A consumer toy brand wants a voice-controlled toy cat for children from three years up, made under contract and sold under its own name. The cat rolls on four ball-shaped wheels. It obeys a fixed list of spoken commands, sings, lights its ears and follows a hand. Children also pose it: head and legs, with a bend at the knee, must stay where they are put. The wheels should give the child something to watch as they turn, and the chest carries the brand's gold emblem.

It lives indoors on hard floors and short carpet, among dust and hair. A child will lean on it, pull it and hold a wheel while it runs; none of this may break it or open it. EN 71-1 and EN IEC 62115 apply.

The maker is a general toy factory with moulding, toolmaking, painting, sewing, electronics and hand assembly. It buys from local makers of motors, castings, turned and pressed metal, springs, rubber and packaging.

| Need | Target or limit |
|---|---|
| Volume | 50,000 a year |
| Factory price, without cells | at most 12 US dollars |
| Length × width × height, standing | at most 250 × 250 × 270 mm |
| Mass with cells | at most 800 g |
| Supply | 6 V from AA cells, each up to 14.5 × 50.5 mm |
| Speed on a hard floor | at least 0.25 m/s |
| Slope | 5° |
| Turning circle, over everything | at most 850 mm |
| Uneven floor | all wheels stay down with one raised 10 mm |
| Hand following | up to 200 mm from the chest |
| Press on back or head | 110 N |
| Forward push on head | 70 N |
| Pull on tail or any part that can be gripped | 90 N |
| Joint forced at its end of travel | whole leg 1.3 N·m; knee 0.85; head turn 0.45; any other 0.9 |

---

**What the numbers ask for**

At 800 g the cat weighs 7.85 N. A 5° slope takes 0.68 N, and I allow a tenth of the weight, 0.79 N, for rolling drag. That is 1.47 N at the floor. The harder cases come from the child: 110 N on the back or head, and joints forced at their ends.

**1. Steer with two motors and a loose waist**

A rigid body with two driven wheels must drag the other pair sideways to turn. With even weight and equal grip μ, the driven pair gives a couple of μW/4 × 163 mm = 41 μW. Dragging the other pair over a 119 mm wheelbase takes μW/2 × 119 = 60 μW. By that sum the driven wheels slip before it turns. A steering motor would cure that, but the price aim rules out a third drive.

So the body is hinged. The waist swings freely by 30° each way, and the two driven wheels steer by their difference in speed. At full swing the front axle's middle runs on a radius of (56.8 cos 30° + 62.7) / sin 30° = 224 mm. With all legs spread it is (78.7 cos 30° + 83.1) / sin 30° = 303 mm, which makes a circle of 822 mm; a swing of 25° would make it about 950 mm.

The waist also rolls 6° each way. Over the rear track of 152 mm that is 16 mm of height. Least is left at full swing with the wheels drawn in until they nearly meet. The axles' middles then lie 55 + 76 sin 30° = 93 mm apart along the front half, and 16 × 93 / (93 + 38) = 11 mm remains, where a roll of 5° would leave 9.4 mm. So no wheel hangs in the air when one is raised 10 mm, as long as all legs are posed alike. The swing stop is a post 12 mm from the pivot. At full swing the force on it has a lever of 9.1 mm, so 0.9 N·m makes 99 N, and two ribs brace it.

**2. Pull from the front**

Rear drive would push through a loose hinge and fold the cat. Front drive pulls the rear half straight, and it presses the front knees on to their stops. The front tyres are TPE: on the slope, with about half the weight on them, 1.47 N needs a grip of 0.38, which bare ABS may not give. The rear wheels run free and need no rubber.

**3. Put the gears inside the wheel**

Only 14 mm is free between the front wheel's axis and the knee link, so a 25 mm motor cannot stand along the shin to drive a worm. It lies across the shin, on the wheel's axis, with planetary stages in line.

- **Ratio.** Each stage has a sun of 12, planets of 15 and a ring of 42 teeth: 4.5 to 1. Two stages would give 0.7 × 20.3 × 0.81 = 11.5 N·mm, but each wheel needs 20 N·mm. Three stages give 91 to 1, and 0.7 × 91 × 0.72 = 46 N·mm, which I rate at 45.
- **Speed.** The motor's nominal 12,500 rpm becomes 137 rpm. I count on 100 rpm under load, which is 0.29 m/s on a 55 mm wheel.
- **Bearings.** The rim runs on a 27.2 mm journal of the motor mount, so most of the wheel's load bypasses the gears. The dome also rests on the output shaft's tip.
- **Held wheel.** A two-lobed acetal ring jumps twelve scallops in the dome at an estimated 80 N·mm. With both clutches slipping I estimate 0.9 A, below the 1.1 A that the fuse holds.

**4. Legs that stay posed, with wires through them**

On the level, with about 60% of the weight in front, a front leg carries 7.85 × 0.6 / 2 = 2.4 N at the mass limit. With the thigh swung to its stop the wheel lies 41 mm ahead of the shoulder, so the joint must hold 0.1 N·m. Plain plastic friction changes with wear and with how hard the screw is driven. I use O-rings squeezed between fixed faces: 2 mm cord to 1.6 at shoulders and hips, and two rings of 1.9 mm cord to 1.5 in each knee. The estimates are 0.4 and 0.12 N·m.

The shoulder turns on a hollow 15 mm acetal peg, which lets the motor's leads through. Two pins at 12.4 mm are the stops. At the end of travel their lever is 11.7 mm, so at 1.3 N·m each takes 56 N and bends at about 20 MPa, if both share.

The thighs swing 20° outward and stop upright on their way in. Drawn in by 20° as well, with the knees bent, the axles would come 10.4 + 20.5 = 31 mm apart and the 55 mm wheels would meet. The upright stop keeps the axles 34.7 + 42.8 = 77.5 mm apart. It is made by the windows in the body that the pins run in, so left and right thighs stay alike.

**5. A neck that takes a shove**

The head turns 45° each way and tilts sideways by 10°. A 70 N push at the head's middle, 62 mm up the leaning neck, puts 70 × 62 × cos 21.5° = 4.0 N·m on the tilt bearing. A press of 110 N on the crown, 43 mm ahead of the pivot, puts 4.7 N·m on it. The bearing is therefore 21 mm long, with about 225 N at each end from that moment alone. It is the hollow tower of a ribbed yoke, screwed under four posts of the chest.

**6. Cells on end in the rump**

Lying down, four AA cells need an opening over 50 mm long between the hips. On end, two by two, they need a door 34.6 mm square, with two small ears for its screws. Its two M2.5 screws are waisted and clipped, so they stay in the door. Pips keep a reversed cell off its contact, and the resettable fuse sits on the plus contact, ahead of every lead.

**7. Electronics**

The main board lies flat in the belly with six sockets of different sizes and ways facing up; only the two motor sockets are alike. A dual bridge rated at 1.3 A a side drives the motors. Two infrared emitters and two 38 kHz receivers look out of the chest through black tubes, which keep stray light from the receivers. The speaker sits in the back of the head. The microphone is in the chest, in a silicone sleeve. Eight thin cores run down the neck.

**Making**

- **Shells, limbs, rear cups:** injection-moulded ABS with walls around 2.5 mm. At 50,000 a year tools pay, and the price aim asks for few of them. Left and right legs share their pieces, and one knee half serves eight places.
- **Side cores:** only for the sensor ports, the emblem's peg, the yoke's bearing and the tail stem's root.
- **Gears, pegs, clutch:** acetal. Ring gears and motor mount are PA6, a different plastic from the planets that run in them.
- **Wheel domes:** smoky polycarbonate. The front ones show the drive, the rear ones seven loose beads.
- **Tail stem:** TPE, so the tail sways without a hinge. Its neck is 6.6 mm across; 90 N gives 2.6 MPa.
- **Metal:** rear axles are cold-headed wire, and cell contacts are stamped brass.
- **Bought:** motors, speaker, microphone, switch, O-rings, 55 screws, connectors.

**Assembly and service**

1. Press the pinion on the motor in its mount. Stack the gears in the cap, mouth up, screw on the mount and slip the rim over the journal.
2. Build each rear wheel on its outer shin half: press the axle through the cup, then add beads and dome. Close each knee link round its O-rings, then the shin round the link, and in front round the drive too. Then fit clutch, tyre and front dome.
3. Close the thigh and screw on the peg with its bush and ring.
4. Build the rump with contacts, fuse, rear legs, waist and tail.
5. Build chest, neck and head as one top.
6. Lay sensor, board, front legs and rump in the open belly and plug them in from above. Hold the top 45 mm up for its two plugs, then screw it on.
7. Load the cells and close the door.

The owner opens only the door. Four screws from below open the chest for repair.

**Check against the brief**

| Target | Verdict |
|---|---|
| Size | met: 220 × 220 × 240 mm of 250 × 250 × 270, and about 250 mm high with the steeper neck |
| Mass | met: 692 g of 800 g |
| Supply | met: four AA cells, 6 V; bores of 14.8 mm and 54.1 mm between contacts take cells of 14.5 × 50.5 mm with their springs |
| Speed | 0.29 m/s expected; to be tested |
| Slope | 45 N·mm against 20 needed; grip to be tested |
| Turning circle | met by geometry with left and right legs alike: 665 mm with the thighs upright, 822 mm with all legs spread; with the thighs upright and all knees bent the wheels still clear each other at a swing of 15°, for an axle radius of (34.7 cos 15° + 42.8) / sin 15° = 295 mm and a circle of 807 mm; missed with the inner legs drawn in and the outer ones spread, as the inner wheels meet at 16°: (56.7 cos 16° + 63) / sin 16° = 426 mm, a circle of about 1,070 mm; grip on carpet to be tested |
| Uneven floor | met by geometry with all legs alike: 16 mm straight ahead, 12 mm at full swing, and 11 mm there with the wheels drawn in until they nearly meet; missed with one front leg spread and the other knee bent: their heights differ by 71.6 − 57.0 = 14.6 mm, of 17 mm over the front track; missed too at full swing with both front legs spread and both rear knees bent, as the sloping body then uses about 3.5° of the 6° of roll; so the waist must roll further, by an angle to be worked out |
| Hand following | to be tested |
| Voice commands, singing, ear lights, held poses, dust | to be tested |
| Held wheel | clutch slip is an estimate; heat and wear to be tested |
| EN 71-1, EN IEC 62115 | not shown yet; the finished toy must pass both before release |
| 110 N press | missed on the head: the cat tips on to its nose, and one shoulder pin alone would yield; the neck's lean and the pins' size have to be worked out; on the back one hip pin alone would yield too; to be tested with thicker pins |
| 70 N push | to be tested |
| 90 N pull | to be tested on every part that can be gripped, above all tail, rear axles and front domes |
| Forced joints | to be tested, the whole leg once its pins are thicker |
| Volume | moulds and bought parts suit 50,000 a year |
| Price | not costed; parts, labour and tools must be priced against the 12 dollars; served by two motors, shared leg pieces and snap-on front domes |

Weak spots:

- The head's middle lies 8 mm ahead of the front axle. A free-standing cat tips on to its nose before the press on its head reaches 110 N. The crown lies 43 − 62 sin 21.5° + 8 = 28 mm ahead of the axle, and a child leaning there falls with it: the neck must stand steeper until the crown is over the axle, which makes the cat taller; with its front knees bent it still tips, and must then neither break nor open.
- If one shoulder pin takes the whole stop load, its stress doubles to about 40 MPa, close to the yield of ABS. The press on the head puts 55 N × 41 mm = 2.3 N·m on each front shoulder at its stop, where one pin alone would yield, so the pins must be thicker; their size has to be worked out. Each front knee then takes 55 N × 31 mm = 1.7 N·m at its stop, twice the 0.85 of the brief, so the knee stops must be checked with them. With all legs spread, a press on the back over the hips puts 110 × 125 / 162 / 2 × 37 mm = 1.6 N·m on each hip, so the rear pins must grow too.
- The wheels stand far outside the shoulders, so a heavy press also tilts the leg bushes; the load on bush, peg and screw has to be worked out.
- The rear wheels have no seal against hair, nor have the front journals; a guard for both has to be drawn.
- With the thighs upright and all knees bent, the wheels on the inside of a turn meet at a swing of about 16°, before the waist reaches its stop. The cat cannot sense this pose, so in a tighter turn the driven tyre rubs on the rear wheel. The knees must stop sooner on their way in, at an angle yet to be found; whether it still gets round is to be tested with the legs drawn in.

The model below still has the old neck, pins, knee stops and waist roll. Next:

1. Redraw these, then press a free-standing cat on the crown, with its front knees straight and bent; release waits for this.
2. Drive with the legs spread and drawn in; release waits for this too.

design.py (build123d, millimetres) builds the pieces and their assembly, and ends with product, the parts list, where each made piece names the folder of its shop programs. Part 1 of 3:

FILE: design.py
"""Voice-controlled robot cat on four ball wheels. It faces -x; its left side is -y."""
import math
from bisect import bisect
from collections import namedtuple
from functools import cache
from itertools import accumulate

from build123d import *


Leg = namedtuple("Leg", "top seam track reach link_at thigh shin")
Series = namedtuple("Series", "pitch end wide offset high mated hole wire")
Plug = namedtuple("Plug", "series ways at")


def sin(degrees):
    return math.sin(math.radians(degrees))


def cos(degrees):
    return math.cos(math.radians(degrees))


def tan(degrees):
    return math.tan(math.radians(degrees))


# ================================================================ sizes
# ---- skeleton
WHEEL_R = 27.5
SPINE_Z = 98.5  # the waist swings about z at x = 0, and rolls about this line
SWING, ROLL = 30, 6  # waist, each way
STRIDE, KNEE_BEND = 20, 15  # thighs, outward from upright; knees, each way from straight
SHIN_LEAN, LINK = 34, 19.5  # shin from upright; knee link between its eyes
NECK_PIVOT, NECK_LEAN, NECK_LENGTH = (-42, 0, 122), 21.5, 62  # length: pivot to the middle of the head
TURN, ROCK = 45, 10  # head and neck, each way
HEAD_TURNED, NECK_ROCKED = -29, -8
TAIL_ROOT, TAIL_LEAN, TAIL_SWAY = (60, 0, 120), 30, 20

# ---- skin. A row: x along the form, y0 and y1 across, z0 and z1 deep, fullness above and below, widest line, snout
# Head: x up the neck, y to the cat's right, z forward from the seam.
SKULL = [(-42, -26, 26, -22, 25, 2.2, 2.1, 0, 0), (-30, -41, 41, -32.5, 35, 2.2, 2.1, 0, 0), (-22, -48, 48, -39, 39, 2.2, 2.1, 0, 2),
         (-12, -51.5, 51.5, -44.5, 41.5, 2.2, 2.1, 0, 8.5), (-4, -52.5, 52.5, -47, 42.5, 2.2, 2.1, 0, 9), (5, -51.5, 51.5, -47.5, 42, 2.2, 2.1, 0, 7),
         (13, -49.5, 49.5, -46, 40.5, 2.2, 2.1, 0, 1.5), (22, -45.5, 45.5, -42, 37, 2.2, 2.1, 0, 0), (32, -37.5, 37.5, -34, 30, 2.2, 2.1, 0, 0),
         (45, -28, 28, -26, 22, 2.2, 2.1, 0, 0)]
SKULL_ENDS = dict(start=(5, "cap"), end=(6.5, "cap"), count=24, steps=20)
SNOUT_W = 15
EAR = [(4, 28, 44, -7, 5, 4, 2, 0), (18, 20, 51.5, -16, 10, 4, 2, 0), (30, 19, 53, -18, 9.5, 5, 2, 0), (41, 24.5, 52.5, -14, 8.8, 4.5, 2, 0), (57, 34, 49.5, -7.5, 7, 3, 2, 0)]
EAR_ENDS = dict(end=(6, "cap"))
CHEEKS = [(-5, 11, 56, 24, 28), (-17.5, 10.5, 53.5, 23, 26), (-27, 8, 46, 21, 18)]  # ridges: height, half height, reach sideways, forward and back
CHEEK_ROUND = 16
TUFT = [(-22, -40, -28, -6, 7, 2, 2, 0), (-9, -47, -30, -9, 12, 2, 2, 0), (5, -50, -32, -8, 11, 2, 2, 0), (21, -54, -34, -6, 6.5, 2, 2, 0)]  # x across the head
TUFT_ENDS = dict(end=(7, "dome"))
# Swellings on the face. A row: y, height, half height, and z of root and crest.
BROW = [(14, 31.5, 2.5, 22.5, 26.5), (18, 33, 2.5, 22, 26), (22, 32.7, 2.5, 20.3, 24.3), (25, 31, 2.5, 20, 24), (29, 27.5, 2.5, 19, 23)]
LOCKS = [[(-14, 35, 5.5, 3, 15), (-2, 39.5, 5.5, 3, 18), (8, 40, 5.5, 3, 17.5), (15, 39, 5, 3, 15), (19, 36, 4, 3, 10)],
         [(-13, 33.5, 5.5, 10, 22), (-3, 35.5, 5.5, 10, 24), (7, 37, 5.5, 10, 23.5), (13, 36.5, 5, 10, 22), (17, 34, 4, 10, 18)]]
SMILE, SMILE_R = [(-8, 2, 51.4), (-7.5, 5.5, 50), (-6.5, 9, 48.5), (-4, 12, 47), (-1, 13.5, 46.5)], 1  # the way of the lips' groove
# Chest: sections fan from the waist up toward the collar: x and z on the back, x and z on the belly, half width, fullness above and below, widest line as a share from the belly.
COLLAR_AT, COLLAR_LEAN, COLLAR_R = (-46, 0, 127.5), 19, 27.5
CHEST = [(27, 119, 10, 77, 20, 2.6, 2.6, 0.3), (2.5, 121, -1, 76.5, 22, 1.9, 3, 0.38), (-6.5, 123.3, -20, 69, 28, 2.4, 2.15, 0.23), (-10.5, 125.5, -41.5, 61.5, 32, 2.7, 2.2, 0.24),
         (-14, 128.5, -64, 68.3, 34, 2.9, 2.5, 0.3), (-16.3, 131.4, -76.2, 84.6, 33.7, 2.6, 2.5, 0.39), (-18.4, 134.2, -76.8, 100, 32.2, 2.35, 2.4, 0.38)]
RUMP = [(13, -19.5, 19.5, 77.5, 120, 2.4, 2.4, 98.5), (20, -20.2, 20.2, 74, 120, 2.5, 2.5, 97.5), (28, -22.7, 22.7, 67, 120.5, 2.6, 2.4, 90), (42, -27.5, 27.5, 60.5, 123, 2.6, 2.4, 90),
        (78.5, -27.5, 27.5, 60.5, 123, 2.5, 2.4, 90)]
RUMP_ENDS = dict(end=(26, "dome"))
# Legs: x down the thigh or up the shin, z outward from the seam. top: x and z of shoulder or hip; reach: the shin slopes toward -x or +x.
FRONT = Leg(top=(-38, 95), seam=50.5, track=163, reach=-1, link_at=24.5,
            thigh=[(-21, -21, 21, -10.5, 13.5, 2.3, 5, 0), (3, -21, 21, -10.5, 13.5, 2.3, 5, 0), (16, -19, 19, -10.5, 13, 2.3, 3.5, 0), (39.5, -14.5, 14.5, -10.5, 11, 3, 3.2, 0)],
            shin=[(-16, -16, 16, -11, 12, 3, 2.6, 0), (4, -16, 16, -11, 12, 3, 2.6, 0), (14, -15.5, 15.5, -11, 12, 2.8, 2.8, 0), (32, -14, 14, -10.5, 10.5, 3.2, 3.2, 0)])
REAR = Leg(top=(46.5, 90), seam=43.5, track=152, reach=1, link_at=20,
           thigh=[(-19, -19, 19, -10.5, 14, 2.3, 5, 0), (3, -19, 19, -10.5, 14, 2.3, 5, 0), (14, -17.5, 17.5, -10.5, 13, 2.3, 3.5, 0), (37.5, -14, 14, -10.5, 11, 3, 3.2, 0)],
           shin=[(-16, -16, 16, -11, 12, 3, 2.6, 0), (3, -16, 16, -11, 12, 3, 2.6, 0), (11, -15.5, 15.5, -11, 12, 2.8, 2.8, 0), (28, -14, 14, -10.5, 10.5, 3.2, 3.2, 0)])
THIGH_TIP, SHIN_TIP = 12.5, 10  # depth of the rounded ends at the knee
# Tail: x along the stem, y toward the head.
TAIL = [(6.5, -15, 12.5, -13.5, 13.5, 2, 2, 0), (21, -21, 14.5, -17.5, 17.5, 2, 2, 0), (33, -25, 14, -19, 19, 2, 2, 0), (45, -25.5, 9.5, -17, 17, 2, 2, 0),
        (56, -21.5, 2.5, -12, 12, 2, 2, 0), (71, -14, -1, -6.3, 6.3, 2, 2, 0)]
TAIL_ENDS = dict(start=(7.5, "cap"), end=(4.5, "cap"), count=22)

# ---- walls and screw joints
WALL, PLAY = 2.5, 0.15  # play: a side, in running fits
BOSS, POST, WELL = 4.8, 7.8, 5.0  # for 2.3 mm thread-forming screws
PILOT, PC_PILOT, CLEAR, SEAT = 1.8, 1.95, 2.6, 2.8  # seat: seam to the screw's head
SMALL_PILOT, SMALL_CLEAR = 1.55, 2.3  # for 2 mm screws
SPIGOT, SPIGOT_H = 3.8, 0.8
DOWEL = 2.0
CORD, HEAD_SQUEEZED, YOKE_SQUEEZED = 1.5, 1.3, 1.25  # friction O-rings of head and neck: free and fitted
LEG_CORD, LEG_SQUEEZED, KNEE_SQUEEZED = 2, 1.6, 1.5  # and those of the legs
LEAD_IN = 0.3

# ---- shoulders and hips
PAD_R, HUB_Z, PAD_GAP = 17.5, 12.6, 0.2  # pad on the body; the thigh's face lies HUB_Z inside its seam
PEG_D, PEG_FLANGE, PEG_KEY, PEG_FLATS, PEG_KEY_H = 15, 19.5, 13, 10, 1.4
PEG_FLOOR, PEG_WIRE, PEG_WIRE_AT, PEG_SLOT = 2.8, 2.8, -4, 1.4
RING_SEAT, RING_SEAT_D = LEG_SQUEEZED - PAD_GAP - HUB_Z, 19.8  # floor of the O-ring's recess in the thigh
BUSH_FLATS, BUSH_HEX, BUSH_FLANGE, BUSH_FLANGE_T = 19.4, WALL + 0.2, (26, 22), 1.5
STOP_AT, STOP_D = 12.4, 3.4

# ---- knees
LINK_R, LINK_HALF, LINK_WALL = 10.5, 6.5, 1.5
MOUTH = LINK_HALF + 0.25  # half the opening in thigh and shin
PIVOT_D, KNEE_STOP_AT, KNEE_STOP_W, KNEE_STOP_HALF = 6, 7.2, 2, 20  # the stop is a curved lug, so many degrees each way
KNEE_RING, KNEE_CORD, KNEE_RING_AT, KNEE_EYE = 5.8, 1.9, 1.2, 11.4  # two JIS B 2401 P6 rings side by side, in that standard's gland of 6 and 9
LINK_PEG, LINK_KEY, LINK_KEY_AT = 3.6, 3.2, 6.2  # pegs of the shin

# ---- wheels: z outward from the middle of the ball
BARREL_R, BARREL_BORE, BARREL_END = 14.6, 25.4, -11.5
SHIN_SCREW_Y = {-1: 10.1, 1: 8.3}  # front and rear
TREAD = [(25.7, -13.5), (WHEEL_R, -1.5), (25.7, 10.5)]
DRUM_R, DOME_R, DOME_Z, DOME_WALL = 24.6, 26, 1, 2
DISC_Z = -10
DRUM_LEAD, DRUM_SEAM = (0.8, 2), -4.5  # rim and dome taper where the tyre goes over them; the rim's widest line
JOURNAL_D = 27.2
HOOKS, HOOK_W, LEDGE_Z = 4, 6.4, 8.3
CLUTCH_Z, LOBE_AT, LOBE_R, SCALLOPS = 17.2, 9.7, 1.7, 12
CLUTCH_H, CLUTCH_BAR, RING_H, RING_T, LOBE_DEPTH = 3, 2.4, 4.2, 0.9, 0.45
DOME_SCREW_R, HUB_TOP = 20.6, 3
AXLE_D, AXLE_L, AXLE_HEAD = 3, 25, 5.5
BEAD_D = 7.5

# ---- planetary gear, three stages of 4.5 : 1
MODULE, PRESSURE, BACKLASH = 0.5, 25, 0.1
SUN, PLANET, RING, STAGES = 12, 15, 42, 3
STEP = 1 + RING / SUN
ORBIT = MODULE * (SUN + PLANET) / 2
FACE, CARRIER_T, END_PLAY = 3, 1.4, 0.2
STAGE = FACE + CARRIER_T + 2 * END_PLAY
PLANET_PIN = 2.5
FLANGE_Z, FLANGE_T = -END_PLAY, 1.6  # the motor mount's outer face
CASE_R, CASE_SEAM, CASE_LID = 13, STAGE, 1.6
TOOTH_LEAD, GATE_DISH = 0.6, 0.25  # chamfer where teeth slide into mesh; recess for the scars of the pin gates
LUG_AT, LUG_D, LUG_T, LUG_START = 16, 5.4, 2.4, 30
OUT_D, OUT_FLATS, OUT_TIP = 6, 4.4, 4

# ---- neck: x up from its pivot, z forward
NECK_R, NECK_FOOT = 17.5, -7
HEAD_FLOOR, HEAD_FLOOR_T = -39, 3.6
NECK_BORE, NECK_FLANGE_R, NECK_LUG, NECK_LUG_W = 24.44, 14.5, 18, 5
NECK_WALL, TRUNNION, TRUNNION_ROOT = 2.4, 9, 13
# The yoke: z up the neck, x toward the tail.
TOWER, TOWER_R = 10.6, 7  # half the length of its bearing
YOKE_Z, YOKE_T, YOKE_RIB, YOKE_SEAT = 104.3, 3.4, 5.6, 0.8  # its plate lies level; the chest shell's posts stand in shallow seats
YOKE_PLATE = [(-29, 23.8), (-19.5, 23.8), (-6.5, 18.5), (-6.5, 8.5), (5.5, 8.5), (6.5, 21), (15.3, 21), (15.3, 13), (11.6, 9)]  # the leads pass through its two bays
YOKE_SCREWS = [(-61, 20), (-23, 17)]

# ---- head
HEAD_SCREWS = [(27, 32), (27, -32), (-22, 34), (-22, -34)]
HEAD_STRUT = (-37, 16.5)  # from here on its floor, a rib runs to each lower screw boss of the face
EYE_AT, EYE_SIZE, EYE_TILT = (17, 25.5), (12.3, 8), -11
EYE_FLOOR, EYE_NORMAL = 30.4, (0.37, 0.4, 0.84)
NOSE_X, NOSE_SIZE, NOSE_FLOOR, NOSE_BASE, NOSE_TIP = 5, (6.3, 7.8), 41, 47.5, 54.5
MOUTH_X = -8.5
LENS, LENS_R = [(51.5, 41), (25.5, 46), (37.5, 29)], 1.2  # centres of its corners
FUR = [(35, 32.5), (32.3, 36.3), (29.6, 40.1)]
LENS_Z, LENS_T, EAR_LIGHT = 5.5, 1.2, (43, 40.5)
GRILLE_X, GRILLE_R, SLOT_W = -1.5, (5.5, 10.5), 1.5
GASKET, GASKET_SQUEEZED = 1.5, 1  # foam under the speaker
SPEAKER_Z, CLAMP_Z, CLAMP_Y, CLAMP_T = -39, -34, 20, 1.4
EAR_BOARD, EAR_BOARD_AT, EAR_BOARD_SCREW, EAR_PADS = (15, 12, 1), (39, 39, -4), 4, (0.4, 0)
CORE_D, TIE_Z = 0.8, -8  # signal leads, and where they are tied to the screw posts

# ---- chest
CHEST_SEAM = [(-90, 97), (-68, 97), (-65, 95), (-20, 95), (-18, 90), (40, 90)]
CHEST_SCREWS = [(-59, 27, 95), (-13.8, 18.5, 90)]
CHEST_END, TONGUE_R, TONGUE_BLEND = -4.5, 8, (-1.5, 17)  # the blend runs from the tongue's side at this x to the flank at this y
COLLAR_H, COLLAR_T, COLLAR_CONE = 7, 1.2, 23
TAG_X, TAG_Z, TAG_R, TAG_T = -76, 108.5, 9.5, 1.1
PORTS, PORT_D = [(17.5, 90), (15, 78.5)], 8  # receivers above, emitters below: y, z
BAFFLE_X, BAFFLE_SCREW = -55, (-63, 0, 89)
SENSOR_X, SENSOR_SCREW_Z, SENSOR_BOARD, SENSOR_PLUG = -52, 84, (42, 19, 1.2), (0, 6.5)
MIC_X, MIC_Z, MIC_TUBE = -14.5, 118.5, 8.4
MAIN_BOARD, MAIN_BOARD_AT, MAIN_SCREWS = (29, 46, 1.2), (-33.2, 0, 78), [(0, 19), (0, -19)]  # it lies flat in the belly, sockets up
MAIN_RESTS = [(-5.5, 9), (9.5, 9)]  # posts under the board take the push of its plugs
PAD_PITCH, SWITCH_X, SWITCH_HOLE = 1.8, 4, 1.1  # solder pads; the switch hangs under the main board
XH, PH = Series(2.5, 2.45, 5.75, 0.5, 7, 9.8, 1, 1), Series(2, 1.95, 4.5, 0.55, 6, 8, 0.75, 1)  # JST XH and PH
PICO = Series(1.25, 1.5, 3.2, -0.45, 4.2, 5.7, 0.5, CORE_D)  # Molex PicoBlade
MAIN_PLUGS = {"supply": Plug(XH, 2, (10.1, 0)), "left motor": Plug(PH, 2, (10.1, -17.5)), "right motor": Plug(PH, 2, (10.1, 17.5)),
              "head": Plug(PICO, 8, (-9, 10)), "sensor": Plug(PICO, 5, (-9, -3)), "microphone": Plug(PICO, 2, (-9, -13))}

# ---- waist: about the point where its two axes cross
BALL_R, BALL_H, BALL_FLAT = 18.5, 21, 17.5
BAND, BAND_END = (19.5, 21.5), 14.3
WAIST_PIN, SWING_STOP_AT, SWING_STOP_T, SWING_STOP_W = 6, 12, 3, 8
SWING_STOP_TOP, BRACE_T, BRACE_AHEAD, BRACE_ASIDE = 87, 1.5, 4.5, 8  # the stop's post, and the ribs that brace it
SLOT_END, BULKHEAD_T, BULKHEAD_FROM = -7, 1.8, 10  # the ball's slot, and the walls behind it, from so far above and below the middle
ROLL_D, ROLL_FLANGE, ROLL_LUG, ROLL_LUG_W = 22, 26.5, 15, 3

# ---- rump and cell bay
RUMP_FRONT = BAND_END + 0.4
RUMP_SEAM = [(0, SPINE_Z), (20, SPINE_Z), (25.5, 90), (90, 90)]
RUMP_SCREWS = [(30.5, 19.5, 90), (66, 17, 90)]
BAY_X, BAY_PITCH, BAY_BORE, BAY_WAIST, BAY_WALL = 48, 15, 14.8, 12.3, 1.4  # 2 x 2 AA cells (IEC LR6, 14.5 x 50.5 at most) on end
CELL_L, STRIP = 50.3, 0.4
SPRING_D, SPRING_WIRE, SPRING_L, SPRING_FREE = 4.5, 0.45, 3.8, 7
BAY_MOUTH = 59  # its flat rim stands out of the round belly, between the thighs
BAY_ROOF = BAY_MOUTH + CELL_L + SPRING_L + 2 * STRIP
DOOR_W, DOOR_T, DOOR_SCREW_Y, DOOR_EAR = 34.6, 1.8, 18, 9.2
DOOR_SCREW_L, DOOR_THREAD, DOOR_WAIST, CLIP_D, CLIP_T = 10, 4, 1.9, 4.5, 0.5  # captive M2.5 screws (EN IEC 62115) with DIN 6799 clips
NUT_Z, NUT_FLATS, NUT_H, NUT_WELL = BAY_MOUTH + 4.5, 5, 2, 6.4  # ISO 4032 M2.5
CONTACT_W, CONTACT_HOLE, TAB_X, TAB_W, TAB_L = 8.6, 2, 1.6, 3, 4.6
TAB_EYE, TAB_EYE_Z, FUSE_X, LEAD_CLIP = 0.9, BAY_ROOF + 3.2, 42, (36, 1.1)  # the fuse lies on the bay's roof
END_PLATE, END_CORNER, END_HOLE_AT = [(-4.3, -4.3), (2.6, -4.3), (7.1, -1.6), (7.1, 1.6), (2.6, 4.3), (-4.3, 4.3)], 1.5, 5.1
STUD_D, STUD_HEAD, STUD_HEAD_H = 1.8, 3.4, 0.75  # heat-staked over the contacts
GUARD_AT, GUARD_H = 5.6, 0.6  # pips that keep a cell's flat end off a plus contact
STEM_SEAT, STEM_SEAT_LEAN = (60.5, 0, 121.1), 20  # where the stem passes the rump's wall
STEM_D, TAIL_BASE = 11, 7.5
STEM_NECK, STEM_HEAD, STEM_HEAD_H, STEM_PLUG, STEM_CORE = 6.6, 10.6, 3.2, 9.4, 4
STEM_FOOT, STEM_FOOT_X = (6.3, 10.5), 57.8  # half axes of the foot inside the rump
TAIL_PINS = [(22, -3), (50, -9)]

# ---- bought units
MOTOR_D, MOTOR_FLATS, MOTOR_BODY, MOTOR_CAP, MOTOR_TABS, MOTOR_TAB_AT = 20.1, 15.1, 25, 5, 3, 6.6  # size 130
MOTOR_SHAFT, MOTOR_SHAFT_L, MOTOR_BOSS, MOTOR_BOSS_H = 2, 9, 6.1, 1.6
SPEAKER_D, SPEAKER_H, SPEAKER_RIM, SPEAKER_RIM_H, SPEAKER_TRAY, SPEAKER_FLOOR, SPEAKER_CUP = 28, 5, 2, 0.6, 2.6, 22, 13.5
SPEAKER_PAD = (1.35, -8.9)
MIC_D, MIC_H, MIC_CLOTH, MIC_PITCH = 6, 2.7, 4.4, 2.2
SWITCH_BODY, SWITCH_TRAVEL, SWITCH_LEVER, SWITCH_LUGS = (5.7, 10.6, 5), 3, 10, 3
CELL_D = 14.3
FUSE_D, FUSE_T, FUSE_PITCH, FUSE_WIRE = 7.4, 3, 5.1, 0.6
BOARD_CORNER = 2.5
TIE_W, TIE_T, TIE_HEAD = 2.5, 1, (5, 4.7, 3.6)
LED_D, LED_H, LED_PITCH, LED_HOLE, LED_STAND = 5, 8.6, 2.54, 0.9, 7.5  # stand: from the board to the flange
RECEIVER_HOLE = 0.7
DRIVER_BODY, DRIVER_SPAN, DRIVER_PITCH, DRIVER_AT = (3.9, 9.9, 1.5), 6, 1.27, (2.2, 10.4)  # SOP-16, on the main board


# ================================================================ lofted forms
def arch(x, y0, y1, mid, high, power, lean, snout=0, steps=12):
    """Evenly spaced points over half a section, from y1 to y0, and their spacing. power: 2 an ellipse, 5 nearly square."""
    y, half, fine = (y0 + y1) / 2, (y1 - y0) / 2, []
    for k in range(401):
        cos, rise = math.cos(k * math.pi / 400), math.sin(k * math.pi / 400) ** (2 / power) if 0 < k < 400 else 0
        across = (half - lean * rise) * math.copysign(abs(cos) ** (2 / power), cos)
        fine.append((x, y + across, mid + rise * (high + snout * math.exp(-(across / SNOUT_W) ** 2))))
    run = [0, *accumulate(math.dist(a, b) for a, b in zip(fine, fine[1:]))]
    spots = [(bisect(run, s := run[-1] * k / steps) - 1, s) for k in range(1, steps)]
    between = [Vector(fine[i]) + (Vector(fine[i + 1]) - Vector(fine[i])) * ((s - run[i]) / (run[i + 1] - run[i])) for i, s in spots]
    return [Vector(fine[0]), *between, Vector(fine[-1])], run[-1] / steps


def section(row, side, slope=0.0, steps=12):
    """The outline of a row: the half on one side of its widest line, drafted by slope, or (side 0) all round."""
    x, y0, y1, z0, z1, above, below, mid, *snout = row
    if not side:
        top, bottom = arch(x, y0, y1, mid, z1 - mid, above, 0)[0], arch(x, y0, y1, mid, z0 - mid, below, 0)[0]
        points = bottom[6:0:-1] + top + bottom[11:5:-1]
        keel = Vector(0, bottom[5].Y - bottom[6].Y, 0)
        return Wire([Edge.make_spline(points, [keel, keel], parameters=list(range(25)), scale=False)])
    high, power = (z1 - mid, above) if side > 0 else (z0 - mid, below)
    lean = min(slope * abs(high), 0.3 * (y1 - y0))
    points, pace = arch(x, y0, y1, mid, high, power, lean, snout[0] if snout and side > 0 else 0, steps)
    ways = [Vector(0, -lean, way * high).normalized() * pace for way in (1, -1)]
    return Wire([Edge.make_spline(points, ways, parameters=list(range(steps + 1)), scale=False), Edge.make_line(points[-1], points[0])])


def rounded(row, depth, how):
    """Rows that close an end over depth: a "dome", a "cap" that runs on from a taper, or a barrel about "z" that narrows at its tip for draft."""
    x, y0, y1, z0, z1, above, below, mid, *snout = row
    y, out = (y0 + y1) / 2, []
    sag = lambda f: 1 - math.sqrt(1 - (f * (0.85 if how == "cap" else 1)) ** 2)
    for f in (0.12, 0.2, 0.3, 0.4, 0.5, 0.6, 0.7, 0.8, *((0.9, 1) if how == "cap" else (0.87, 0.93, 0.97, 0.99, 1))):
        fz = 1 - (1 - f) ** 3 * 1.2 if how == "z" else f
        out.append((x + depth * sag(f) / sag(1), y + (y0 - y) * f, y + (y1 - y) * f, mid + (z0 - mid) * fz, mid + (z1 - mid) * fz, above, below, mid, *snout))
    return out


def eased(rows, count):
    """So many rows at even steps, on curves that pass through the given ones and never overshoot them."""
    steps = [math.hypot(b[0] - a[0], max(abs(v - u) for u, v in zip(a[1:5], b[1:5]))) for a, b in zip(rows, rows[1:])]
    rates = [[(v - u) / h for u, v in zip(a, b)] for a, b, h in zip(rows, rows[1:], steps)]
    slopes = [rates[0], *([2 * p * q / (p + q) if p * q > 0 else 0 for p, q in zip(a, b)] for a, b in zip(rates, rates[1:])), rates[-1]]
    out = []
    for i in range(count):
        s, k = i * sum(steps) / (count - 1), 0
        while k < len(steps) - 1 and s > steps[k]:
            s, k = s - steps[k], k + 1
        t, h = s / steps[k], steps[k]
        out.append(tuple((1 + 2 * t) * (1 - t) ** 2 * a + t * (1 - t) ** 2 * h * p + t * t * (3 - 2 * t) * b + t * t * (t - 1) * h * q
                         for a, b, p, q in zip(rows[k], rows[k + 1], slopes[k], slopes[k + 1])))
    return out


def body(rows, side=0, wall=0.0, start=None, end=None, past=1.0, count=20, steps=12):
    """A smooth solid along x through the rows; with a wall, the room inside it, which runs past an open end and past the seam."""
    if wall:
        near = [(rows[max(k - 1, 0)], rows[min(k + 1, len(rows) - 1)]) for k in range(len(rows))]
        rows = [(r[0], *(r[i] + wall * math.hypot(1, (b[i] - a[i]) / (b[0] - a[0])) * (1 if i % 2 else -1) for i in range(1, 5)), *r[5:]) for r, (a, b) in zip(rows, near)]
    for way, how in ((1, start), (-1, end)):
        first, *rest = rows[::way]
        first = (first[0] + way * (wall if how else -past * bool(wall)), *first[1:])
        rows = ((rounded(first, way * max(how[0] - wall, 1), how[1]) if how else [first]) + rest)[::way]
    rows = [(*r[:7], r[7] - side * 0.5 * bool(wall), *r[8:]) for r in eased(rows, count)]
    near = [(rows[max(k - 1, 0)], rows[min(k + 1, count - 1)]) for k in range(count)]
    steep = [min(math.hypot(1, max(abs(b[1] - a[1]), abs(b[2] - a[2])) / (b[0] - a[0])), 4) for a, b in near]
    return Solid.make_loft([section(r, side, math.tan(math.radians(1.5)) * s, steps) for r, s in zip(rows, steep)])


def elbow(rows, wall=0.0, count=24):
    """The chest: a loft through sections that fan about the saddle of the back; with a wall, the room inside."""
    rows, wires = eased(rows, count), []
    for k, (bx, bz, fx, fz, half, above, below, share) in enumerate(rows):
        back, belly = Vector(bx, 0, bz), Vector(fx, 0, fz)
        up, length = (back - belly).normalized(), (back - belly).length
        plane = Plane(belly, x_dir=Vector(0, 1, 0).cross(up), z_dir=up)
        step = [b - a for a, b in zip(rows[max(k - 1, 0)], rows[min(k + 1, count - 1)])]
        runs = [Vector(step[0], 0, step[1]), Vector(step[2], 0, step[3])]
        top, low = (wall * min(run.length / abs(run.dot(plane.x_dir)), 3) for run in runs)
        flank = wall * math.hypot(1, step[4] / (runs[0] * share + runs[1] * (1 - share)).dot(plane.x_dir))
        wires.append(plane * section((0, flank - half, half - flank, low, length - top, above, below, share * length), 0))
    return Solid.make_loft(wires)


# ================================================================ moulded features, all along z
def pin(d, root, tip, at=(0, 0), draft=0.6):
    """A boss or a core pin, d across at its tip and wider toward its root."""
    base = Plane((*at[:2], root), x_dir=(cos(40), sin(40), 0), z_dir=(0, 0, tip - root))
    if not draft:
        return Solid.make_cylinder(d / 2, abs(tip - root), base)
    return Solid.make_cone(d / 2 + abs(tip - root) * tan(draft), d / 2, abs(tip - root), base)


def drafted(outline, root, tip, draft=0.75):
    """A rib or a core of any outline: outline(grow) gives it at the tip, and grown for the root."""
    return Solid.make_loft([(Pos(0, 0, z) * outline(abs(tip - z) * tan(draft))).wires()[0] for z in (root, tip)], ruled=True)


def block(x0, x1, y0, y1, root, tip, draft=0.75):
    return drafted(lambda grow: Pos((x0 + x1) / 2, (y0 + y1) / 2) * Face.make_rect(abs(x1 - x0) + 2 * grow, abs(y1 - y0) + 2 * grow), root, tip, draft)


def stadium(d, a, b):
    a, b = Vector(*a[:2]), Vector(*b[:2])
    along = (b - a).normalized() * d / 2
    across = Vector(-along.Y, along.X)
    return Face(Wire([Edge.make_line(a - across, b - across), Edge.make_three_point_arc(b - across, b + along, b + across),
                      Edge.make_line(b + across, a + across), Edge.make_three_point_arc(a + across, a - along, a - across)]))


def web(d, a, b, root, tip, draft=0.6):
    """A boss at a that is joined to the wall beyond b, or a slot from a to b."""
    return drafted(lambda grow: stadium(d + 2 * grow, a, b), root, tip, draft)


def oval(size, at, angle, root, tip, grow=0.0, draft=0.0):
    return drafted(lambda more: Pos(*at) * Rot(0, 0, angle) * Wire.make_ellipse(size[0] + grow + more, size[1] + grow + more), root, tip, draft)


def arc_outline(radius, width, middle, half):
    """A round-ended band about the origin, half degrees to each side of middle."""
    with BuildSketch() as band:
        with BuildLine() as path:
            CenterArc((0, 0), radius, middle - half, 2 * half)
        SlotArc(path.edge(), width)
    return band.sketch.face()


def arc_slot(radius, width, middle, half, z0, z1, draft=0):
    with BuildPart() as slot:
        extrude(Pos(0, 0, z0) * arc_outline(radius, width, middle, half), amount=z1 - z0, dir=(0, 0, 1), taper=draft)
    return slot.part


def spun(*profile, arc=360):
    """A closed outline of (radius, z) points turned about z; three points in a list are an arc."""
    with BuildPart() as turned:
        with BuildSketch(Plane.XZ):
            with BuildLine():
                ends = [(p[0], p[-1]) if isinstance(p, list) else (p, p) for p in profile]
                for p, (_, last), (first, _) in zip(profile, ends, ends[1:] + ends[:1]):
                    if isinstance(p, list):
                        ThreePointArc(*p)
                    if last != first:
                        Line(last, first)
            make_face()
        revolve(axis=Axis.Z, revolution_arc=arc)
    return turned.part


def crown(radius, z, rise):
    """The arc of a spherical cap, for spun()."""
    ball = (radius ** 2 + rise ** 2) / (2 * rise)
    return [(radius, z), (ball * sin(35), z + rise - ball + ball * cos(35)), (0, z + rise)]


def nosed(d, root, tip, at=(0, 0), lead=(LEAD_IN, LEAD_IN), draft=0.0):
    """A pin with a lead-in at its tip: so much narrower a side, over such a length."""
    shank = tip - math.copysign(lead[1], tip - root)
    return Pos(*at) * Rot(0, 0, 40) * spun((0, root), (d / 2 + abs(shank - root) * tan(draft), root), (d / 2, shank), (d / 2 - lead[0], tip), (0, tip))


def countersink(d, face, way, at=(0, 0), by=LEAD_IN):
    """The lead-in of a hole; way points from the face into it."""
    return pin(d - 0.2, face - way * 0.1, face + way * (by + 0.1), at, 45)


def screw_well(at, seam, way, depth=45):
    """What is cored in the half that takes a screw's head; way points from the seam into that half."""
    return [pin(WELL, seam + way * depth, seam + way * SEAT, at), pin(CLEAR, seam, seam + way * (SEAT + 1), at, 0),
            pin(SPIGOT + 0.1, seam - way, seam + way * (SPIGOT_H + 0.2), at, 0)]


def screw_spigot(at, seam, way):
    return pin(SPIGOT, seam + way * 0.5, seam - way * SPIGOT_H, at, 0)


def screw_pilot(at, seam, way, depth, d=PILOT):
    return pin(d - 2 * depth * tan(0.55), seam - way, seam + way * depth, at, 0.55)


def stud(at, face, way, staked):
    """Holds a contact on a face: as moulded, or with its end melted down to a head."""
    over = face + way * STRIP
    if staked:
        return joined(pin(STUD_D, face - way * 0.5, over, at, 0), pin(STUD_HEAD, over, over + way * STUD_HEAD_H, at, 0))
    return pin(STUD_D, face - way * 0.5, over + way * STUD_HEAD_H * (STUD_HEAD / STUD_D) ** 2, at, 0)


def both_sides(points):
    return [(x, side * y, *rest) for x, y, *rest in points for side in (1, -1)]


def polar(radius, count, start=0):
    return [(radius * cos(start + 360 * k / count), radius * sin(start + 360 * k / count)) for k in range(count)]


def less(form, *cuts):
    with BuildPart() as rest:
        add(form)
        for cut in cuts:
            add(cut, mode=Mode.SUBTRACT)
    return rest.part


def joined(*forms):
    with BuildPart() as whole:
        for form in forms:
            add(form)
    return whole.part


def common(form, other):
    with BuildPart() as shared:
        add(form)
        add(other, mode=Mode.INTERSECT)
    return shared.part


# ================================================================ legs
def knee_at(leg):
    """How far the knee lies from the wheel's axis, toward the waist and up."""
    return leg.link_at * sin(SHIN_LEAN) + LINK * sin(KNEE_BEND), leg.link_at * cos(SHIN_LEAN) + LINK * cos(KNEE_BEND)


def thigh_length(leg):
    return leg.top[1] - WHEEL_R - knee_at(leg)[1]


def wheel_z(leg):
    return leg.track / 2 - leg.seam


def thigh_form(leg, side, wall=0.0):
    return body(leg.thigh, side, wall, start=(leg.thigh[0][2], "z"), end=(THIGH_TIP, "z"))


def shin_form(leg, side, wall=0.0):
    return body(leg.shin, side, wall, start=(leg.shin[0][2], "z"), end=(SHIN_TIP, "z"))


def mouth(x, side, depth):
    """The opening for the knee link, whose eye lies at x."""
    return joined(block(x, 60, -30, 30, -side, side * depth, 3), pin(2 * LINK_R + 1, -side, side * depth, (x, 0), 1))


def knee_stop(knee, side, root):
    """The lug that runs in the link's curved slot."""
    return drafted(lambda grow: Pos(knee) * arc_outline(KNEE_STOP_AT, KNEE_STOP_W + 2 * grow, 180, KNEE_STOP_HALF), side * root, side * (LINK_HALF - LINK_WALL), 0.6)


def thigh_outer(leg):
    knee, peg_end = (thigh_length(leg), 0), RING_SEAT + PEG_KEY_H
    with BuildPart() as shell:
        add(thigh_form(leg, 1))
        add(less(thigh_form(leg, 1, WALL), pin(BOSS - 0.3 + 2 * (-1 - peg_end) * tan(0.6), 20, -1), web(9, knee, (knee[0] + 15, 0), 20, MOUTH - 0.5)), mode=Mode.SUBTRACT)
        add(mouth(knee[0], 1, MOUTH), mode=Mode.SUBTRACT)
        add(pin(BOSS - 0.3, 1, peg_end))  # the leg peg is screwed to this boss
        add(nosed(PIVOT_D - 0.1, MOUTH + 0.5, -MOUTH, knee, (KNEE_CORD - KNEE_SQUEEZED, 1.3), 0.55))  # its nose opens the O-rings
        add([screw_spigot(knee, -MOUTH, 1), knee_stop(knee, 1, 11.2)])
        add([screw_pilot((0, 0), peg_end, 1, 12), screw_pilot(knee, -MOUTH, 1, 15.5)], mode=Mode.SUBTRACT)
    return shell.part


def thigh_inner(leg):
    knee = (thigh_length(leg), 0)
    room = joined(thigh_form(leg, -1, WALL), pin(2 * (PAD_R - WALL - 0.5), -2, WALL - HUB_Z, draft=1.5))
    with BuildPart() as shell:
        add(thigh_form(leg, -1))
        add(pin(2 * PAD_R - 1, -3, -HUB_Z, draft=1.5))  # hub
        add(less(room, web(POST, knee, (knee[0] + 15, 0), -20, 0.5 - MOUTH), pin(RING_SEAT_D + 3, -HUB_Z, RING_SEAT + 1.8, draft=10)), mode=Mode.SUBTRACT)
        add(mouth(knee[0], -1, MOUTH), mode=Mode.SUBTRACT)
        add(common(pin(PEG_KEY + 0.1, -15, -9, draft=0), block(-9, 9, -PEG_FLATS / 2 - 0.05, PEG_FLATS / 2 + 0.05, -15, -9, 0)), mode=Mode.SUBTRACT)  # keyed to the peg
        add(pin(RING_SEAT_D, -15, RING_SEAT, draft=0), mode=Mode.SUBTRACT)
        add([pin(STOP_D, 1 - HUB_Z, -HUB_Z - PAD_GAP - WALL, at, 0) for at in both_sides([(0, STOP_AT)])])
        add(knee_stop(knee, -1, 9))
        add([pin(WELL, -15, -MOUTH - 2, knee), pin(CLEAR, -12, 0, knee, 0), pin(SPIGOT + 0.1, 0, -MOUTH - SPIGOT_H - 0.1, knee, 0)], mode=Mode.SUBTRACT)
    return shell.part


def shin_shell(leg, side, skin, room):
    """A shin half with its mouth, and the two pegs that lock the knee link."""
    eye, key = (leg.link_at, 0), (leg.link_at - LINK_KEY_AT, 0)
    pads = [web(d, a, b, side * 25, side * (MOUTH - 0.5)) for d, a, b in ((7, eye, (leg.link_at + 15, 0)), (4.4, key, eye))]
    with BuildPart() as shell:
        add(skin)
        add(less(room, *pads), mode=Mode.SUBTRACT)
        add(mouth(leg.link_at, side, MOUTH - PLAY), mode=Mode.SUBTRACT)
        add([pin(d, side * 8, side * (LINK_HALF - LINK_WALL), at, 0) for d, at in ((LINK_PEG, eye), (LINK_KEY, key))])
    return shell.part


def shin_outer(leg):
    end, screws = wheel_z(leg) + BARREL_END, both_sides([(0, SHIN_SCREW_Y[leg.reach])])
    skin = joined(shin_form(leg, 1), pin(2 * BARREL_R, 3, end, draft=1))
    if leg is FRONT:  # open for the motor mount
        return shin_shell(leg, 1, skin, joined(shin_form(leg, 1, WALL), pin(BARREL_BORE, 0.5, end + 1)))
    room = joined(shin_form(leg, 1, WALL), pin(BARREL_BORE, 0.5, end - WALL))
    with BuildPart() as shell:
        add(shin_shell(leg, 1, skin, less(room, *(pin(BOSS, end, -1, at) for at in screws), pin(7, end, end - 11.5))))
        add([screw_spigot(at, 0, 1) for at in screws])
        add([screw_pilot(at, 0, 1, 10) for at in screws], mode=Mode.SUBTRACT)
        add(pin(AXLE_D - 0.05, end + 1, end - 3, draft=0), mode=Mode.SUBTRACT)  # the knurled axle is pressed in
        add(pin(AXLE_D - 0.05, end - 12, end - 3, draft=0.55), mode=Mode.SUBTRACT)
        add(spun((0, end - 0.4), (AXLE_D / 2 - 0.1, end - 0.4), (AXLE_D / 2 + 0.4, end + 0.1), (0, end + 0.1)), mode=Mode.SUBTRACT)
    return shell.part


def shin_inner(leg):
    screws = both_sides([(0, SHIN_SCREW_Y[leg.reach])])
    room = less(shin_form(leg, -1, WALL), *(web(POST, at, (0, 2 * at[1]), -15, 1) for at in screws))
    with BuildPart() as shell:
        add(shin_shell(leg, -1, shin_form(leg, -1), room))
        add([cut for at in screws for cut in screw_well(at, 0, -1, 15)], mode=Mode.SUBTRACT)
        if leg is FRONT:  # this post holds the motor in its mount
            motor_end = wheel_z(leg) + FLANGE_Z - FLANGE_T - MOTOR_BODY - MOTOR_TABS / 2
            add(pin(5.4, -10, motor_end))
            add(pin(3, motor_end + 1, -8.5), mode=Mode.SUBTRACT)
    return shell.part


def make_front_thigh_outer():
    return thigh_outer(FRONT)


def make_front_thigh_inner():
    return thigh_inner(FRONT)


def make_rear_thigh_outer():
    return thigh_outer(REAR)


def make_rear_thigh_inner():
    return thigh_inner(REAR)


def make_front_shin_outer():
    return shin_outer(FRONT)


def make_front_shin_inner():
    return shin_inner(FRONT)


def make_rear_shin_outer():
    return shin_outer(REAR)


def make_rear_shin_inner():
    return shin_inner(REAR)


def make_knee_half():
    """Two make a link: x from the knee's axis toward the shin. The motor's leads run through it."""
    with BuildPart() as room:
        add(web(2 * (LINK_R - LINK_WALL), (0, 0), (LINK, 0), -1, LINK_HALF - LINK_WALL, 1))
        fillet(room.edges().group_by(Axis.Z)[-1], 1)
    with BuildPart() as half:
        add(web(2 * LINK_R - 0.2, (0, 0), (LINK, 0), 0, LINK_HALF, 1))
        fillet(half.edges().group_by(Axis.Z)[-1], 2)
        add(room.part, mode=Mode.SUBTRACT)
        add(pin(KNEE_EYE, LINK_HALF - 1, 0))
        add([pin(4.2, LINK_HALF - 1, 0, at) for at in both_sides([(10, 2.8)])])
        add(pin(DOWEL, 1, -2.5, (10, 2.8), 0))
        add(pin(DOWEL - 0.07, -1, 3.5, (10, -2.8), 0.55), mode=Mode.SUBTRACT)
        pocket = PIVOT_D + 2 * KNEE_SQUEEZED  # its mouth is wider than the free ring
        add([pin(PIVOT_D + 0.22, -1, 8), countersink(PIVOT_D + 0.24, LINK_HALF, -1), pin(pocket, -1, 2 * KNEE_RING_AT + 0.05, draft=0), countersink(pocket, 0, 1, by=0.5)], mode=Mode.SUBTRACT)
        add(arc_slot(KNEE_STOP_AT, KNEE_STOP_W + 0.4, 180, KNEE_BEND + KNEE_STOP_HALF - 1.3, 3, 8), mode=Mode.SUBTRACT)
        add(pin(LINK_PEG + 0.1, 3, 8, (LINK, 0), 0), mode=Mode.SUBTRACT)
        bend = SHIN_LEAN - KNEE_BEND
        add([pin(LINK_KEY + 0.1, 3, 8, at, 0) for at in both_sides([(LINK + LINK_KEY_AT * cos(bend), LINK_KEY_AT * sin(bend))])], mode=Mode.SUBTRACT)
        add([block(x, x + way * 8, -5.5, 5.5, -1, 2.5, 3) for x, way in ((-6.5, -1), (LINK + 6.5, 1))], mode=Mode.SUBTRACT)  # ways for the leads
    return half.part


def make_leg_bush():
    """Bearing of a shoulder or hip. Its hexagon lies in the V-seats of two body shells; the O-ring presses on its face at z = 0."""
    back = -BUSH_HEX - BUSH_FLANGE_T
    with BuildPart() as bush:
        with BuildSketch(Plane.XY.offset(back)):
            SlotOverall(*BUSH_FLANGE)
        extrude(amount=BUSH_FLANGE_T)
        chamfer(bush.edges().group_by(Axis.Z)[-1], 2 * LEAD_IN)  # leads the shells' walls in
        with BuildSketch():
            RegularPolygon(BUSH_FLATS / 2, 6, major_radius=False)
        extrude(amount=-BUSH_HEX)
        add([pin(PEG_D + 0.15, back - 0.1, 0.1, draft=0.55), countersink(PEG_D + 0.22, back, 1)], mode=Mode.SUBTRACT)
    return bush.part


def make_leg_peg():
    """Journal of a shoulder or hip: z outward, its shoulder on the O-ring's seat at z = 0. Its screw draws the bush square on to the ring."""
    flange, floor = -LEG_SQUEEZED - BUSH_HEX - BUSH_FLANGE_T, PEG_KEY_H - PEG_FLOOR
    with BuildPart() as peg:
        add(nosed(PEG_D - 0.11, flange, 0, draft=0.55))
        add(pin(PEG_FLANGE, flange, flange - 1.6, draft=0))
        with BuildSketch():
            Circle(PEG_KEY / 2)
            Rectangle(PEG_KEY + 1, PEG_FLATS, mode=Mode.INTERSECT)
        extrude(amount=PEG_KEY_H)
        chamfer(peg.edges().group_by(Axis.Z)[-1], LEAD_IN)
        add([pin(PEG_D - 3.6, flange - 2, floor, draft=1), pin(CLEAR, -5, 5, draft=0), pin(PEG_WIRE, -5, 5, (PEG_WIRE_AT, 0), 0)], mode=Mode.SUBTRACT)
        add(block(-PEG_FLANGE, PEG_WIRE_AT, -PEG_SLOT / 2, PEG_SLOT / 2, 2, flange - 2, 0.55), mode=Mode.SUBTRACT)  # the motor's leads are laid in from the side, with their plug on
    return peg.part


# ================================================================ wheels and their drive
def teeth(count, tip, root, thicker):
    """An involute gear's outline with a tooth on +x; tip and root in modules beyond and under the pitch circle."""
    pitch = MODULE * count / 2
    base, outer, inner = pitch * cos(PRESSURE), pitch + tip * MODULE, pitch - root * MODULE
    involute = lambda r: math.degrees(math.tan(a := math.acos(base / r)) - a)
    half = lambda r: 90 / count + math.degrees(thicker / 2 / pitch) + involute(pitch) - involute(max(r, base))
    spot = lambda r, angle: (r * cos(angle), r * sin(angle))
    radii = (inner, (max(inner, base) + outer) / 2 - 0.1 * MODULE, outer)
    with BuildSketch() as outline:
        with BuildLine():
            for k in range(count):
                middle, after = 360 * k / count, 360 * (k + 1) / count
                rising, falling = ([spot(r, middle + way * half(r)) for r in radii[::-way]] for way in (-1, 1))
                ThreePointArc(*rising)
                Line(rising[-1], falling[0])
                ThreePointArc(*falling)
                Line(falling[-1], spot(inner, after - half(inner)))
        make_face()
    return outline.sketch


def spur(count, z0, z1):
    """Its teeth are chamfered at z1, the end that slides into mesh."""
    tip = MODULE * (count / 2 + 1)
    return common(Solid.extrude(Pos(0, 0, z0) * teeth(count, 0.9, 1.15, -BACKLASH / 2).face(), (0, 0, z1 - z0)), nosed(2 * tip, z0 - 1, z1, lead=(1.5 * MODULE, TOOTH_LEAD)))


def ring_gap(floor, mouth):
    """The room inside a ring gear, whose teeth are chamfered at its mouth."""
    way, root, tip = math.copysign(1, floor - mouth), MODULE * (RING / 2 + 1.3), MODULE * (RING / 2 - 1)
    lead = spun((0, mouth), (root, mouth), (tip, mouth + way * TOOTH_LEAD), (0, mouth + way * TOOTH_LEAD))
    return joined(Solid.extrude(Pos(0, 0, mouth) * teeth(RING, 1.1, 0.8, BACKLASH / 2).face(), (0, 0, floor - mouth)), lead)


def gate_dish(count):
    return 2 * MODULE * (count / 2 - 1.15) - 0.6


def make_pinion():
    bore = MOTOR_SHAFT - 0.04  # pressed on the motor's shaft, down to a gauge
    with BuildPart() as pinion:
        add(spur(SUN, 0, FACE))
        add([pin(gate_dish(SUN), -1, GATE_DISH, draft=0), pin(bore, -1, FACE + 1, draft=0), countersink(bore, GATE_DISH, 1)], mode=Mode.SUBTRACT)
    return pinion.part


def make_planet():
    bore = PLANET_PIN + 0.2
    with BuildPart() as planet:
        add(spur(PLANET, 0, FACE))
        add([pin(gate_dish(PLANET), -1, GATE_DISH, draft=0), pin(bore, -1, FACE + 1, draft=0), countersink(bore, FACE, -1)], mode=Mode.SUBTRACT)
    return planet.part


def spider():
    """A carrier's disc and its three planet pins, whose tips lie at z = END_PLAY."""
    with BuildPart() as plate:
        add(pin(2 * ORBIT + 4.4, FACE + END_PLAY, STAGE - END_PLAY, draft=0))
        add([nosed(PLANET_PIN, FACE + END_PLAY, END_PLAY, at) for at in polar(ORBIT, 3)])
    return plate.part


def make_carrier():
    with BuildPart() as carrier:
        add(spider())
        add(spur(SUN, STAGE - END_PLAY, STAGE + FACE))
        add([pin(MOTOR_SHAFT + 0.15, FACE, STAGE + FACE + 0.1), countersink(MOTOR_SHAFT + 0.24, FACE + END_PLAY, 1), countersink(MOTOR_SHAFT + 0.15, STAGE + FACE, -1)], mode=Mode.SUBTRACT)
    return carrier.part


def make_output_shaft():
    seat = CLUTCH_Z - (STAGES - 1) * STAGE
    with BuildPart() as shaft:
        add(spider())
        add(nosed(MOTOR_SHAFT - 0.05, FACE + END_PLAY, END_PLAY))  # centres the carrier before it
        add(pin(OUT_D, STAGE - END_PLAY, seat, draft=0))
        with BuildSketch(Plane.XY.offset(seat)):
            Circle(OUT_D / 2 - 0.1)
            Rectangle(OUT_FLATS, OUT_D, mode=Mode.INTERSECT)
        extrude(amount=CLUTCH_H)
        add(nosed(OUT_TIP - 0.07, seat + CLUTCH_H, seat + CLUTCH_H + 3.8, lead=(0.4, 0.8), draft=0.6))
        add(pin(1.8, seat + 8, STAGE), mode=Mode.SUBTRACT)
    return shaft.part


def make_clutch_hub():
    """Sits on the output shaft's flats; the ends of its bar slide between the teeth of the clutch ring."""
    with BuildPart() as hub:
        with BuildSketch():
            Circle(4.4)
            Rectangle(CLUTCH_BAR, 2 * LOBE_AT - 1.5)
        extrude(amount=CLUTCH_H)
        with BuildSketch():
            Circle(OUT_D / 2 - 0.04)
            Rectangle(OUT_FLATS + 0.12, OUT_D, mode=Mode.INTERSECT)
        extrude(amount=CLUTCH_H, mode=Mode.SUBTRACT)
    return hub.part


def make_clutch_ring():
    """Runs dry, free to go oval, so its two lobes jump the dome's scallops at about 80 N mm."""
    gap = CLUTCH_BAR / 2 + 0.1
    with BuildPart() as ring:
        add(pin(2 * LOBE_AT + RING_T, 0, RING_H))
        add(pin(2 * LOBE_AT - RING_T, RING_H + 0.1, -0.1), mode=Mode.SUBTRACT)
        add([nosed(2 * LOBE_R, 0, RING_H, at, (0.6, 1), 0.6) for at in polar(LOBE_AT, 2)])
        add([block(way * gap, way * (gap + 1), side * (LOBE_AT - 2.2), side * (LOBE_AT - 0.2), 0, RING_H, 0.6) for way in (1, -1) for side in (1, -1)])
    return ring.part

def make_motor_mount():
    """Holds the motor in the shin, carries the wheel on its journal, and is the ring gear of the first stage."""
    face, foot = FLANGE_Z - FLANGE_T, -wheel_z(FRONT)
    screws, lugs = both_sides([(0, SHIN_SCREW_Y[FRONT.reach])]), polar(LUG_AT, 3, LUG_START)
    bore, tube, journal = MOTOR_D / 2 + 0.05, BARREL_BORE / 2 - 0.1, JOURNAL_D / 2
    with BuildPart() as mount:
        add(spun((MOTOR_BOSS / 2 + 0.05, face), (bore, face), (bore + 0.24, foot + 6), (tube - 0.2, foot + 6), (tube, BARREL_END), (journal - 0.12, BARREL_END),
                 (journal, face), (journal + 1.6, face), (journal + 1.6, FLANGE_Z), (CASE_R + 0.1, FLANGE_Z), (CASE_R, CASE_SEAM), (0, CASE_SEAM), (0, face)))
        add([pin(4.2, face, foot, at, 0.65) for at in screws])
        flat = MOTOR_FLATS / 2 + 0.04 + (face - foot - 6) * tan(0.55)
        add([block(x - 0.5, x + 0.5, side * flat, side * 10.4, face, foot + 6, 0.55) for x in (-4.6, 4.6) for side in (1, -1)])  # these lie on the motor's flats
        add([web(LUG_D, at, (at[0] * 0.8, at[1] * 0.8), face, CASE_SEAM) for at in lugs])
        add([pin(3.4, CASE_SEAM, CASE_SEAM + SPIGOT_H, at, 0) for at in lugs])
        add([screw_spigot(at, foot, 1) for at in screws])
        add(ring_gap(FLANGE_Z, CASE_SEAM), mode=Mode.SUBTRACT)
        add(pin(MOTOR_BOSS + 0.1, face - 1, 1, draft=0), mode=Mode.SUBTRACT)
        add([screw_pilot(at, foot, 1, 14) for at in screws] + [screw_pilot(at, CASE_SEAM, -1, 7, SMALL_PILOT) for at in lugs], mode=Mode.SUBTRACT)
    return mount.part


def make_gear_cap():
    """Ring gear of the last two stages, and bearing of the output shaft. The gears are stacked in it mouth up, each planet on a pin in plain view."""
    lid, lugs = STAGES * STAGE, polar(LUG_AT, 3, LUG_START)
    with BuildPart() as cap:
        add(pin(2 * CASE_R - 0.2, CASE_SEAM, lid + CASE_LID))
        fillet(cap.edges().group_by(Axis.Z)[-1], 1)
        add(pin(OUT_D + 3, lid, CLUTCH_Z - 0.3, draft=0))
        add(spun((LOBE_AT - 0.6, lid + 1), (LOBE_AT + 0.5, lid + 1), (LOBE_AT + 0.5, CLUTCH_Z - 0.3), (LOBE_AT - 0.6, CLUTCH_Z - 0.3)))  # keeps the clutch ring in its scallops
        add([web(LUG_D, at, (at[0] * 0.8, at[1] * 0.8), CASE_SEAM, CASE_SEAM + LUG_T) for at in lugs])
        add([ring_gap(lid - END_PLAY - CARRIER_T, CASE_SEAM), pin(2 * ORBIT + 5.4, lid - STAGE, lid, draft=5)], mode=Mode.SUBTRACT)
        add([pin(OUT_D + 0.2, lid - 1, CLUTCH_Z, draft=0), countersink(OUT_D + 0.2, lid, 1)], mode=Mode.SUBTRACT)
        add([pin(SMALL_CLEAR, 0, lid, at, 0) for at in lugs], mode=Mode.SUBTRACT)
        add([pin(3.5, 0, CASE_SEAM + SPIGOT_H + 0.1, at, 0) for at in lugs], mode=Mode.SUBTRACT)
    return cap.part


def hook_sectors():
    return joined(*(Rot(0, 0, 360 * (k + 0.5) / HOOKS) * block(18, 40, -HOOK_W / 2, HOOK_W / 2, -40, LEDGE_Z + 3.2, 0.6) for k in range(HOOKS)))


def under_barbs():
    """The steel that comes up through the rim's notches to form the barbs."""
    arm = DRUM_R - DOME_WALL - 0.1
    return common(spun((arm - 0.5, -40), (40, -40), (40, LEDGE_Z + 0.05), (arm, LEDGE_Z + 0.05)), hook_sectors())


def make_front_rim():
    arm, hub, top = DRUM_R - DOME_WALL - 0.1, JOURNAL_D / 2 + PLAY, DISC_Z + DOME_WALL
    hub_top = FLANGE_Z - FLANGE_T - 0.3
    with BuildPart() as rim:
        add(spun((hub, BARREL_END + 0.3), (hub + 1.6, BARREL_END + 0.3), (hub + 1.7, DISC_Z), (DRUM_R - 1.9, DISC_Z), (DRUM_R - 1.8, -12.5), (DRUM_R - 0.15, -12.5), (DRUM_R, DRUM_SEAM),
                 (DRUM_R - 0.02, -1 - DRUM_LEAD[1]), (DRUM_R - DRUM_LEAD[0], -1), (DRUM_R - 1.5, -1), (DRUM_R - 1.6, top), (hub + 1.7, top), (hub + 1.6, hub_top), (hub + 0.1, hub_top)))
        add(common(spun((arm - 1.9, top - 1), (arm + 0.7, top - 1), (arm + 0.7, LEDGE_Z + 0.6), (arm - 0.3, LEDGE_Z + 3.2), (arm - 1.4, LEDGE_Z + 3.2)), hook_sectors()))
        add(under_barbs(), mode=Mode.SUBTRACT)
    return rim.part


def make_front_tyre():
    (_, low), _, (_, high) = TREAD
    bore = DRUM_R - 0.7  # stretched on by 2 to 3 %
    with BuildPart() as tyre:  # its bead is gripped between rim and dome
        add(spun(TREAD, (bore + 0.5, high), (bore + 0.15, high - 1), (bore, DOME_Z), (DRUM_R - 1.5, DOME_Z), (DRUM_R - 1.5, -1), (bore, -1), (bore + 0.15, low + 1), (DRUM_R + 0.1, low)))
    return tyre.part


def dome_form(wall=0.0):
    radius, skirt = DOME_R - wall, DRUM_R - wall - 0.12
    rise = math.sqrt(radius ** 2 - skirt ** 2)
    return spun((0, DOME_Z), (DRUM_R - wall, DOME_Z), [(skirt, DOME_Z + rise), (radius * sin(35), DOME_Z + radius * cos(35)), (0, DOME_Z + radius)])


def make_front_dome():
    low, top = CLUTCH_Z - 0.2, DOME_Z + DOME_R
    ring = less(pin(2 * LOBE_AT + 7, top, low), pin(2 * (LOBE_AT + LOBE_R - LOBE_DEPTH) - 0.12, low - 1, top),
                *(pin(2 * LOBE_R, low - 1, top, at) for at in polar(LOBE_AT - 0.06, SCALLOPS)))
    hub = less(pin(7.4, top, CLUTCH_Z + CLUTCH_H + 0.3), pin(OUT_TIP + 0.05, low, top - DOME_WALL - 0.4))
    quarters = [Rot(0, 0, 360 * (k + 0.5) / HOOKS) for k in range(HOOKS)]
    ribs = [turn * block(LOBE_AT + 2.4, 22, y - 0.5, y + 0.5, top, low + 0.4) for turn in quarters for y in (-4.3, 4.3)]
    with BuildPart() as dome:
        add(dome_form())
        add(less(dome_form(DOME_WALL), ring, hub, *ribs), mode=Mode.SUBTRACT)
        add(spun((DRUM_R - DRUM_LEAD[0], DOME_Z), (DRUM_R + 1, DOME_Z), (DRUM_R + 1, DOME_Z + DRUM_LEAD[1]), (DRUM_R, DOME_Z + DRUM_LEAD[1])), mode=Mode.SUBTRACT)
        add([turn * block(19.8, 30, -HOOK_W / 2 - 0.15, HOOK_W / 2 + 0.15, top, LEDGE_Z) for turn in quarters], mode=Mode.SUBTRACT)  # windows for the rim's hooks
    return dome.part


def make_rear_cup():
    (_, low), _, (_, high) = TREAD
    top = DISC_Z + DOME_WALL
    with BuildPart() as cup:
        add(spun(TREAD, (DRUM_R + 0.32, high), (DRUM_R + 0.12, top), (13, top), (12.8, HUB_TOP - 1.5), (11.3, HUB_TOP), (AXLE_D / 2 + 0.1, HUB_TOP),
                 (AXLE_D / 2 + 0.24, BARREL_END + 0.3), (3.4, BARREL_END + 0.3), (3.55, HUB_TOP - DOME_WALL), (11, HUB_TOP - DOME_WALL), (11.2, DISC_Z), (DRUM_R - 0.8, DISC_Z), (DRUM_R - 0.5, low)))
        add([pin(CLEAR, DISC_Z - 1, top + 1, at, 0) for at in polar(DOME_SCREW_R, 3)], mode=Mode.SUBTRACT)
    return cup.part


def make_rear_dome():
    top, floor, bosses = DOME_Z + DOME_R, DISC_Z + DOME_WALL, polar(DOME_SCREW_R, 3)
    rings = [less(pin(d, top, low), pin(d - 2 * wall, low - 1, top)) for d, wall, low in ((11, 1.6, 15), (27, 1.1, 18))]
    ribs = [Rot(0, 0, 60 * k) * block(5, 26, -0.5, 0.5, top, 12 if k % 2 == 0 else 16) for k in range(6)]
    inside = joined(dome_form(DOME_WALL / 2), pin(60, DOME_Z + 3, floor - 1))
    with BuildPart() as dome:
        add(dome_form())
        add(less(dome_form(DOME_WALL), *rings, *ribs), mode=Mode.SUBTRACT)
        add([common(pin(BOSS + 0.2, top, floor, at), inside) for at in bosses])
        add([screw_pilot(at, floor, 1, 10, PC_PILOT) for at in bosses], mode=Mode.SUBTRACT)
    return dome.part
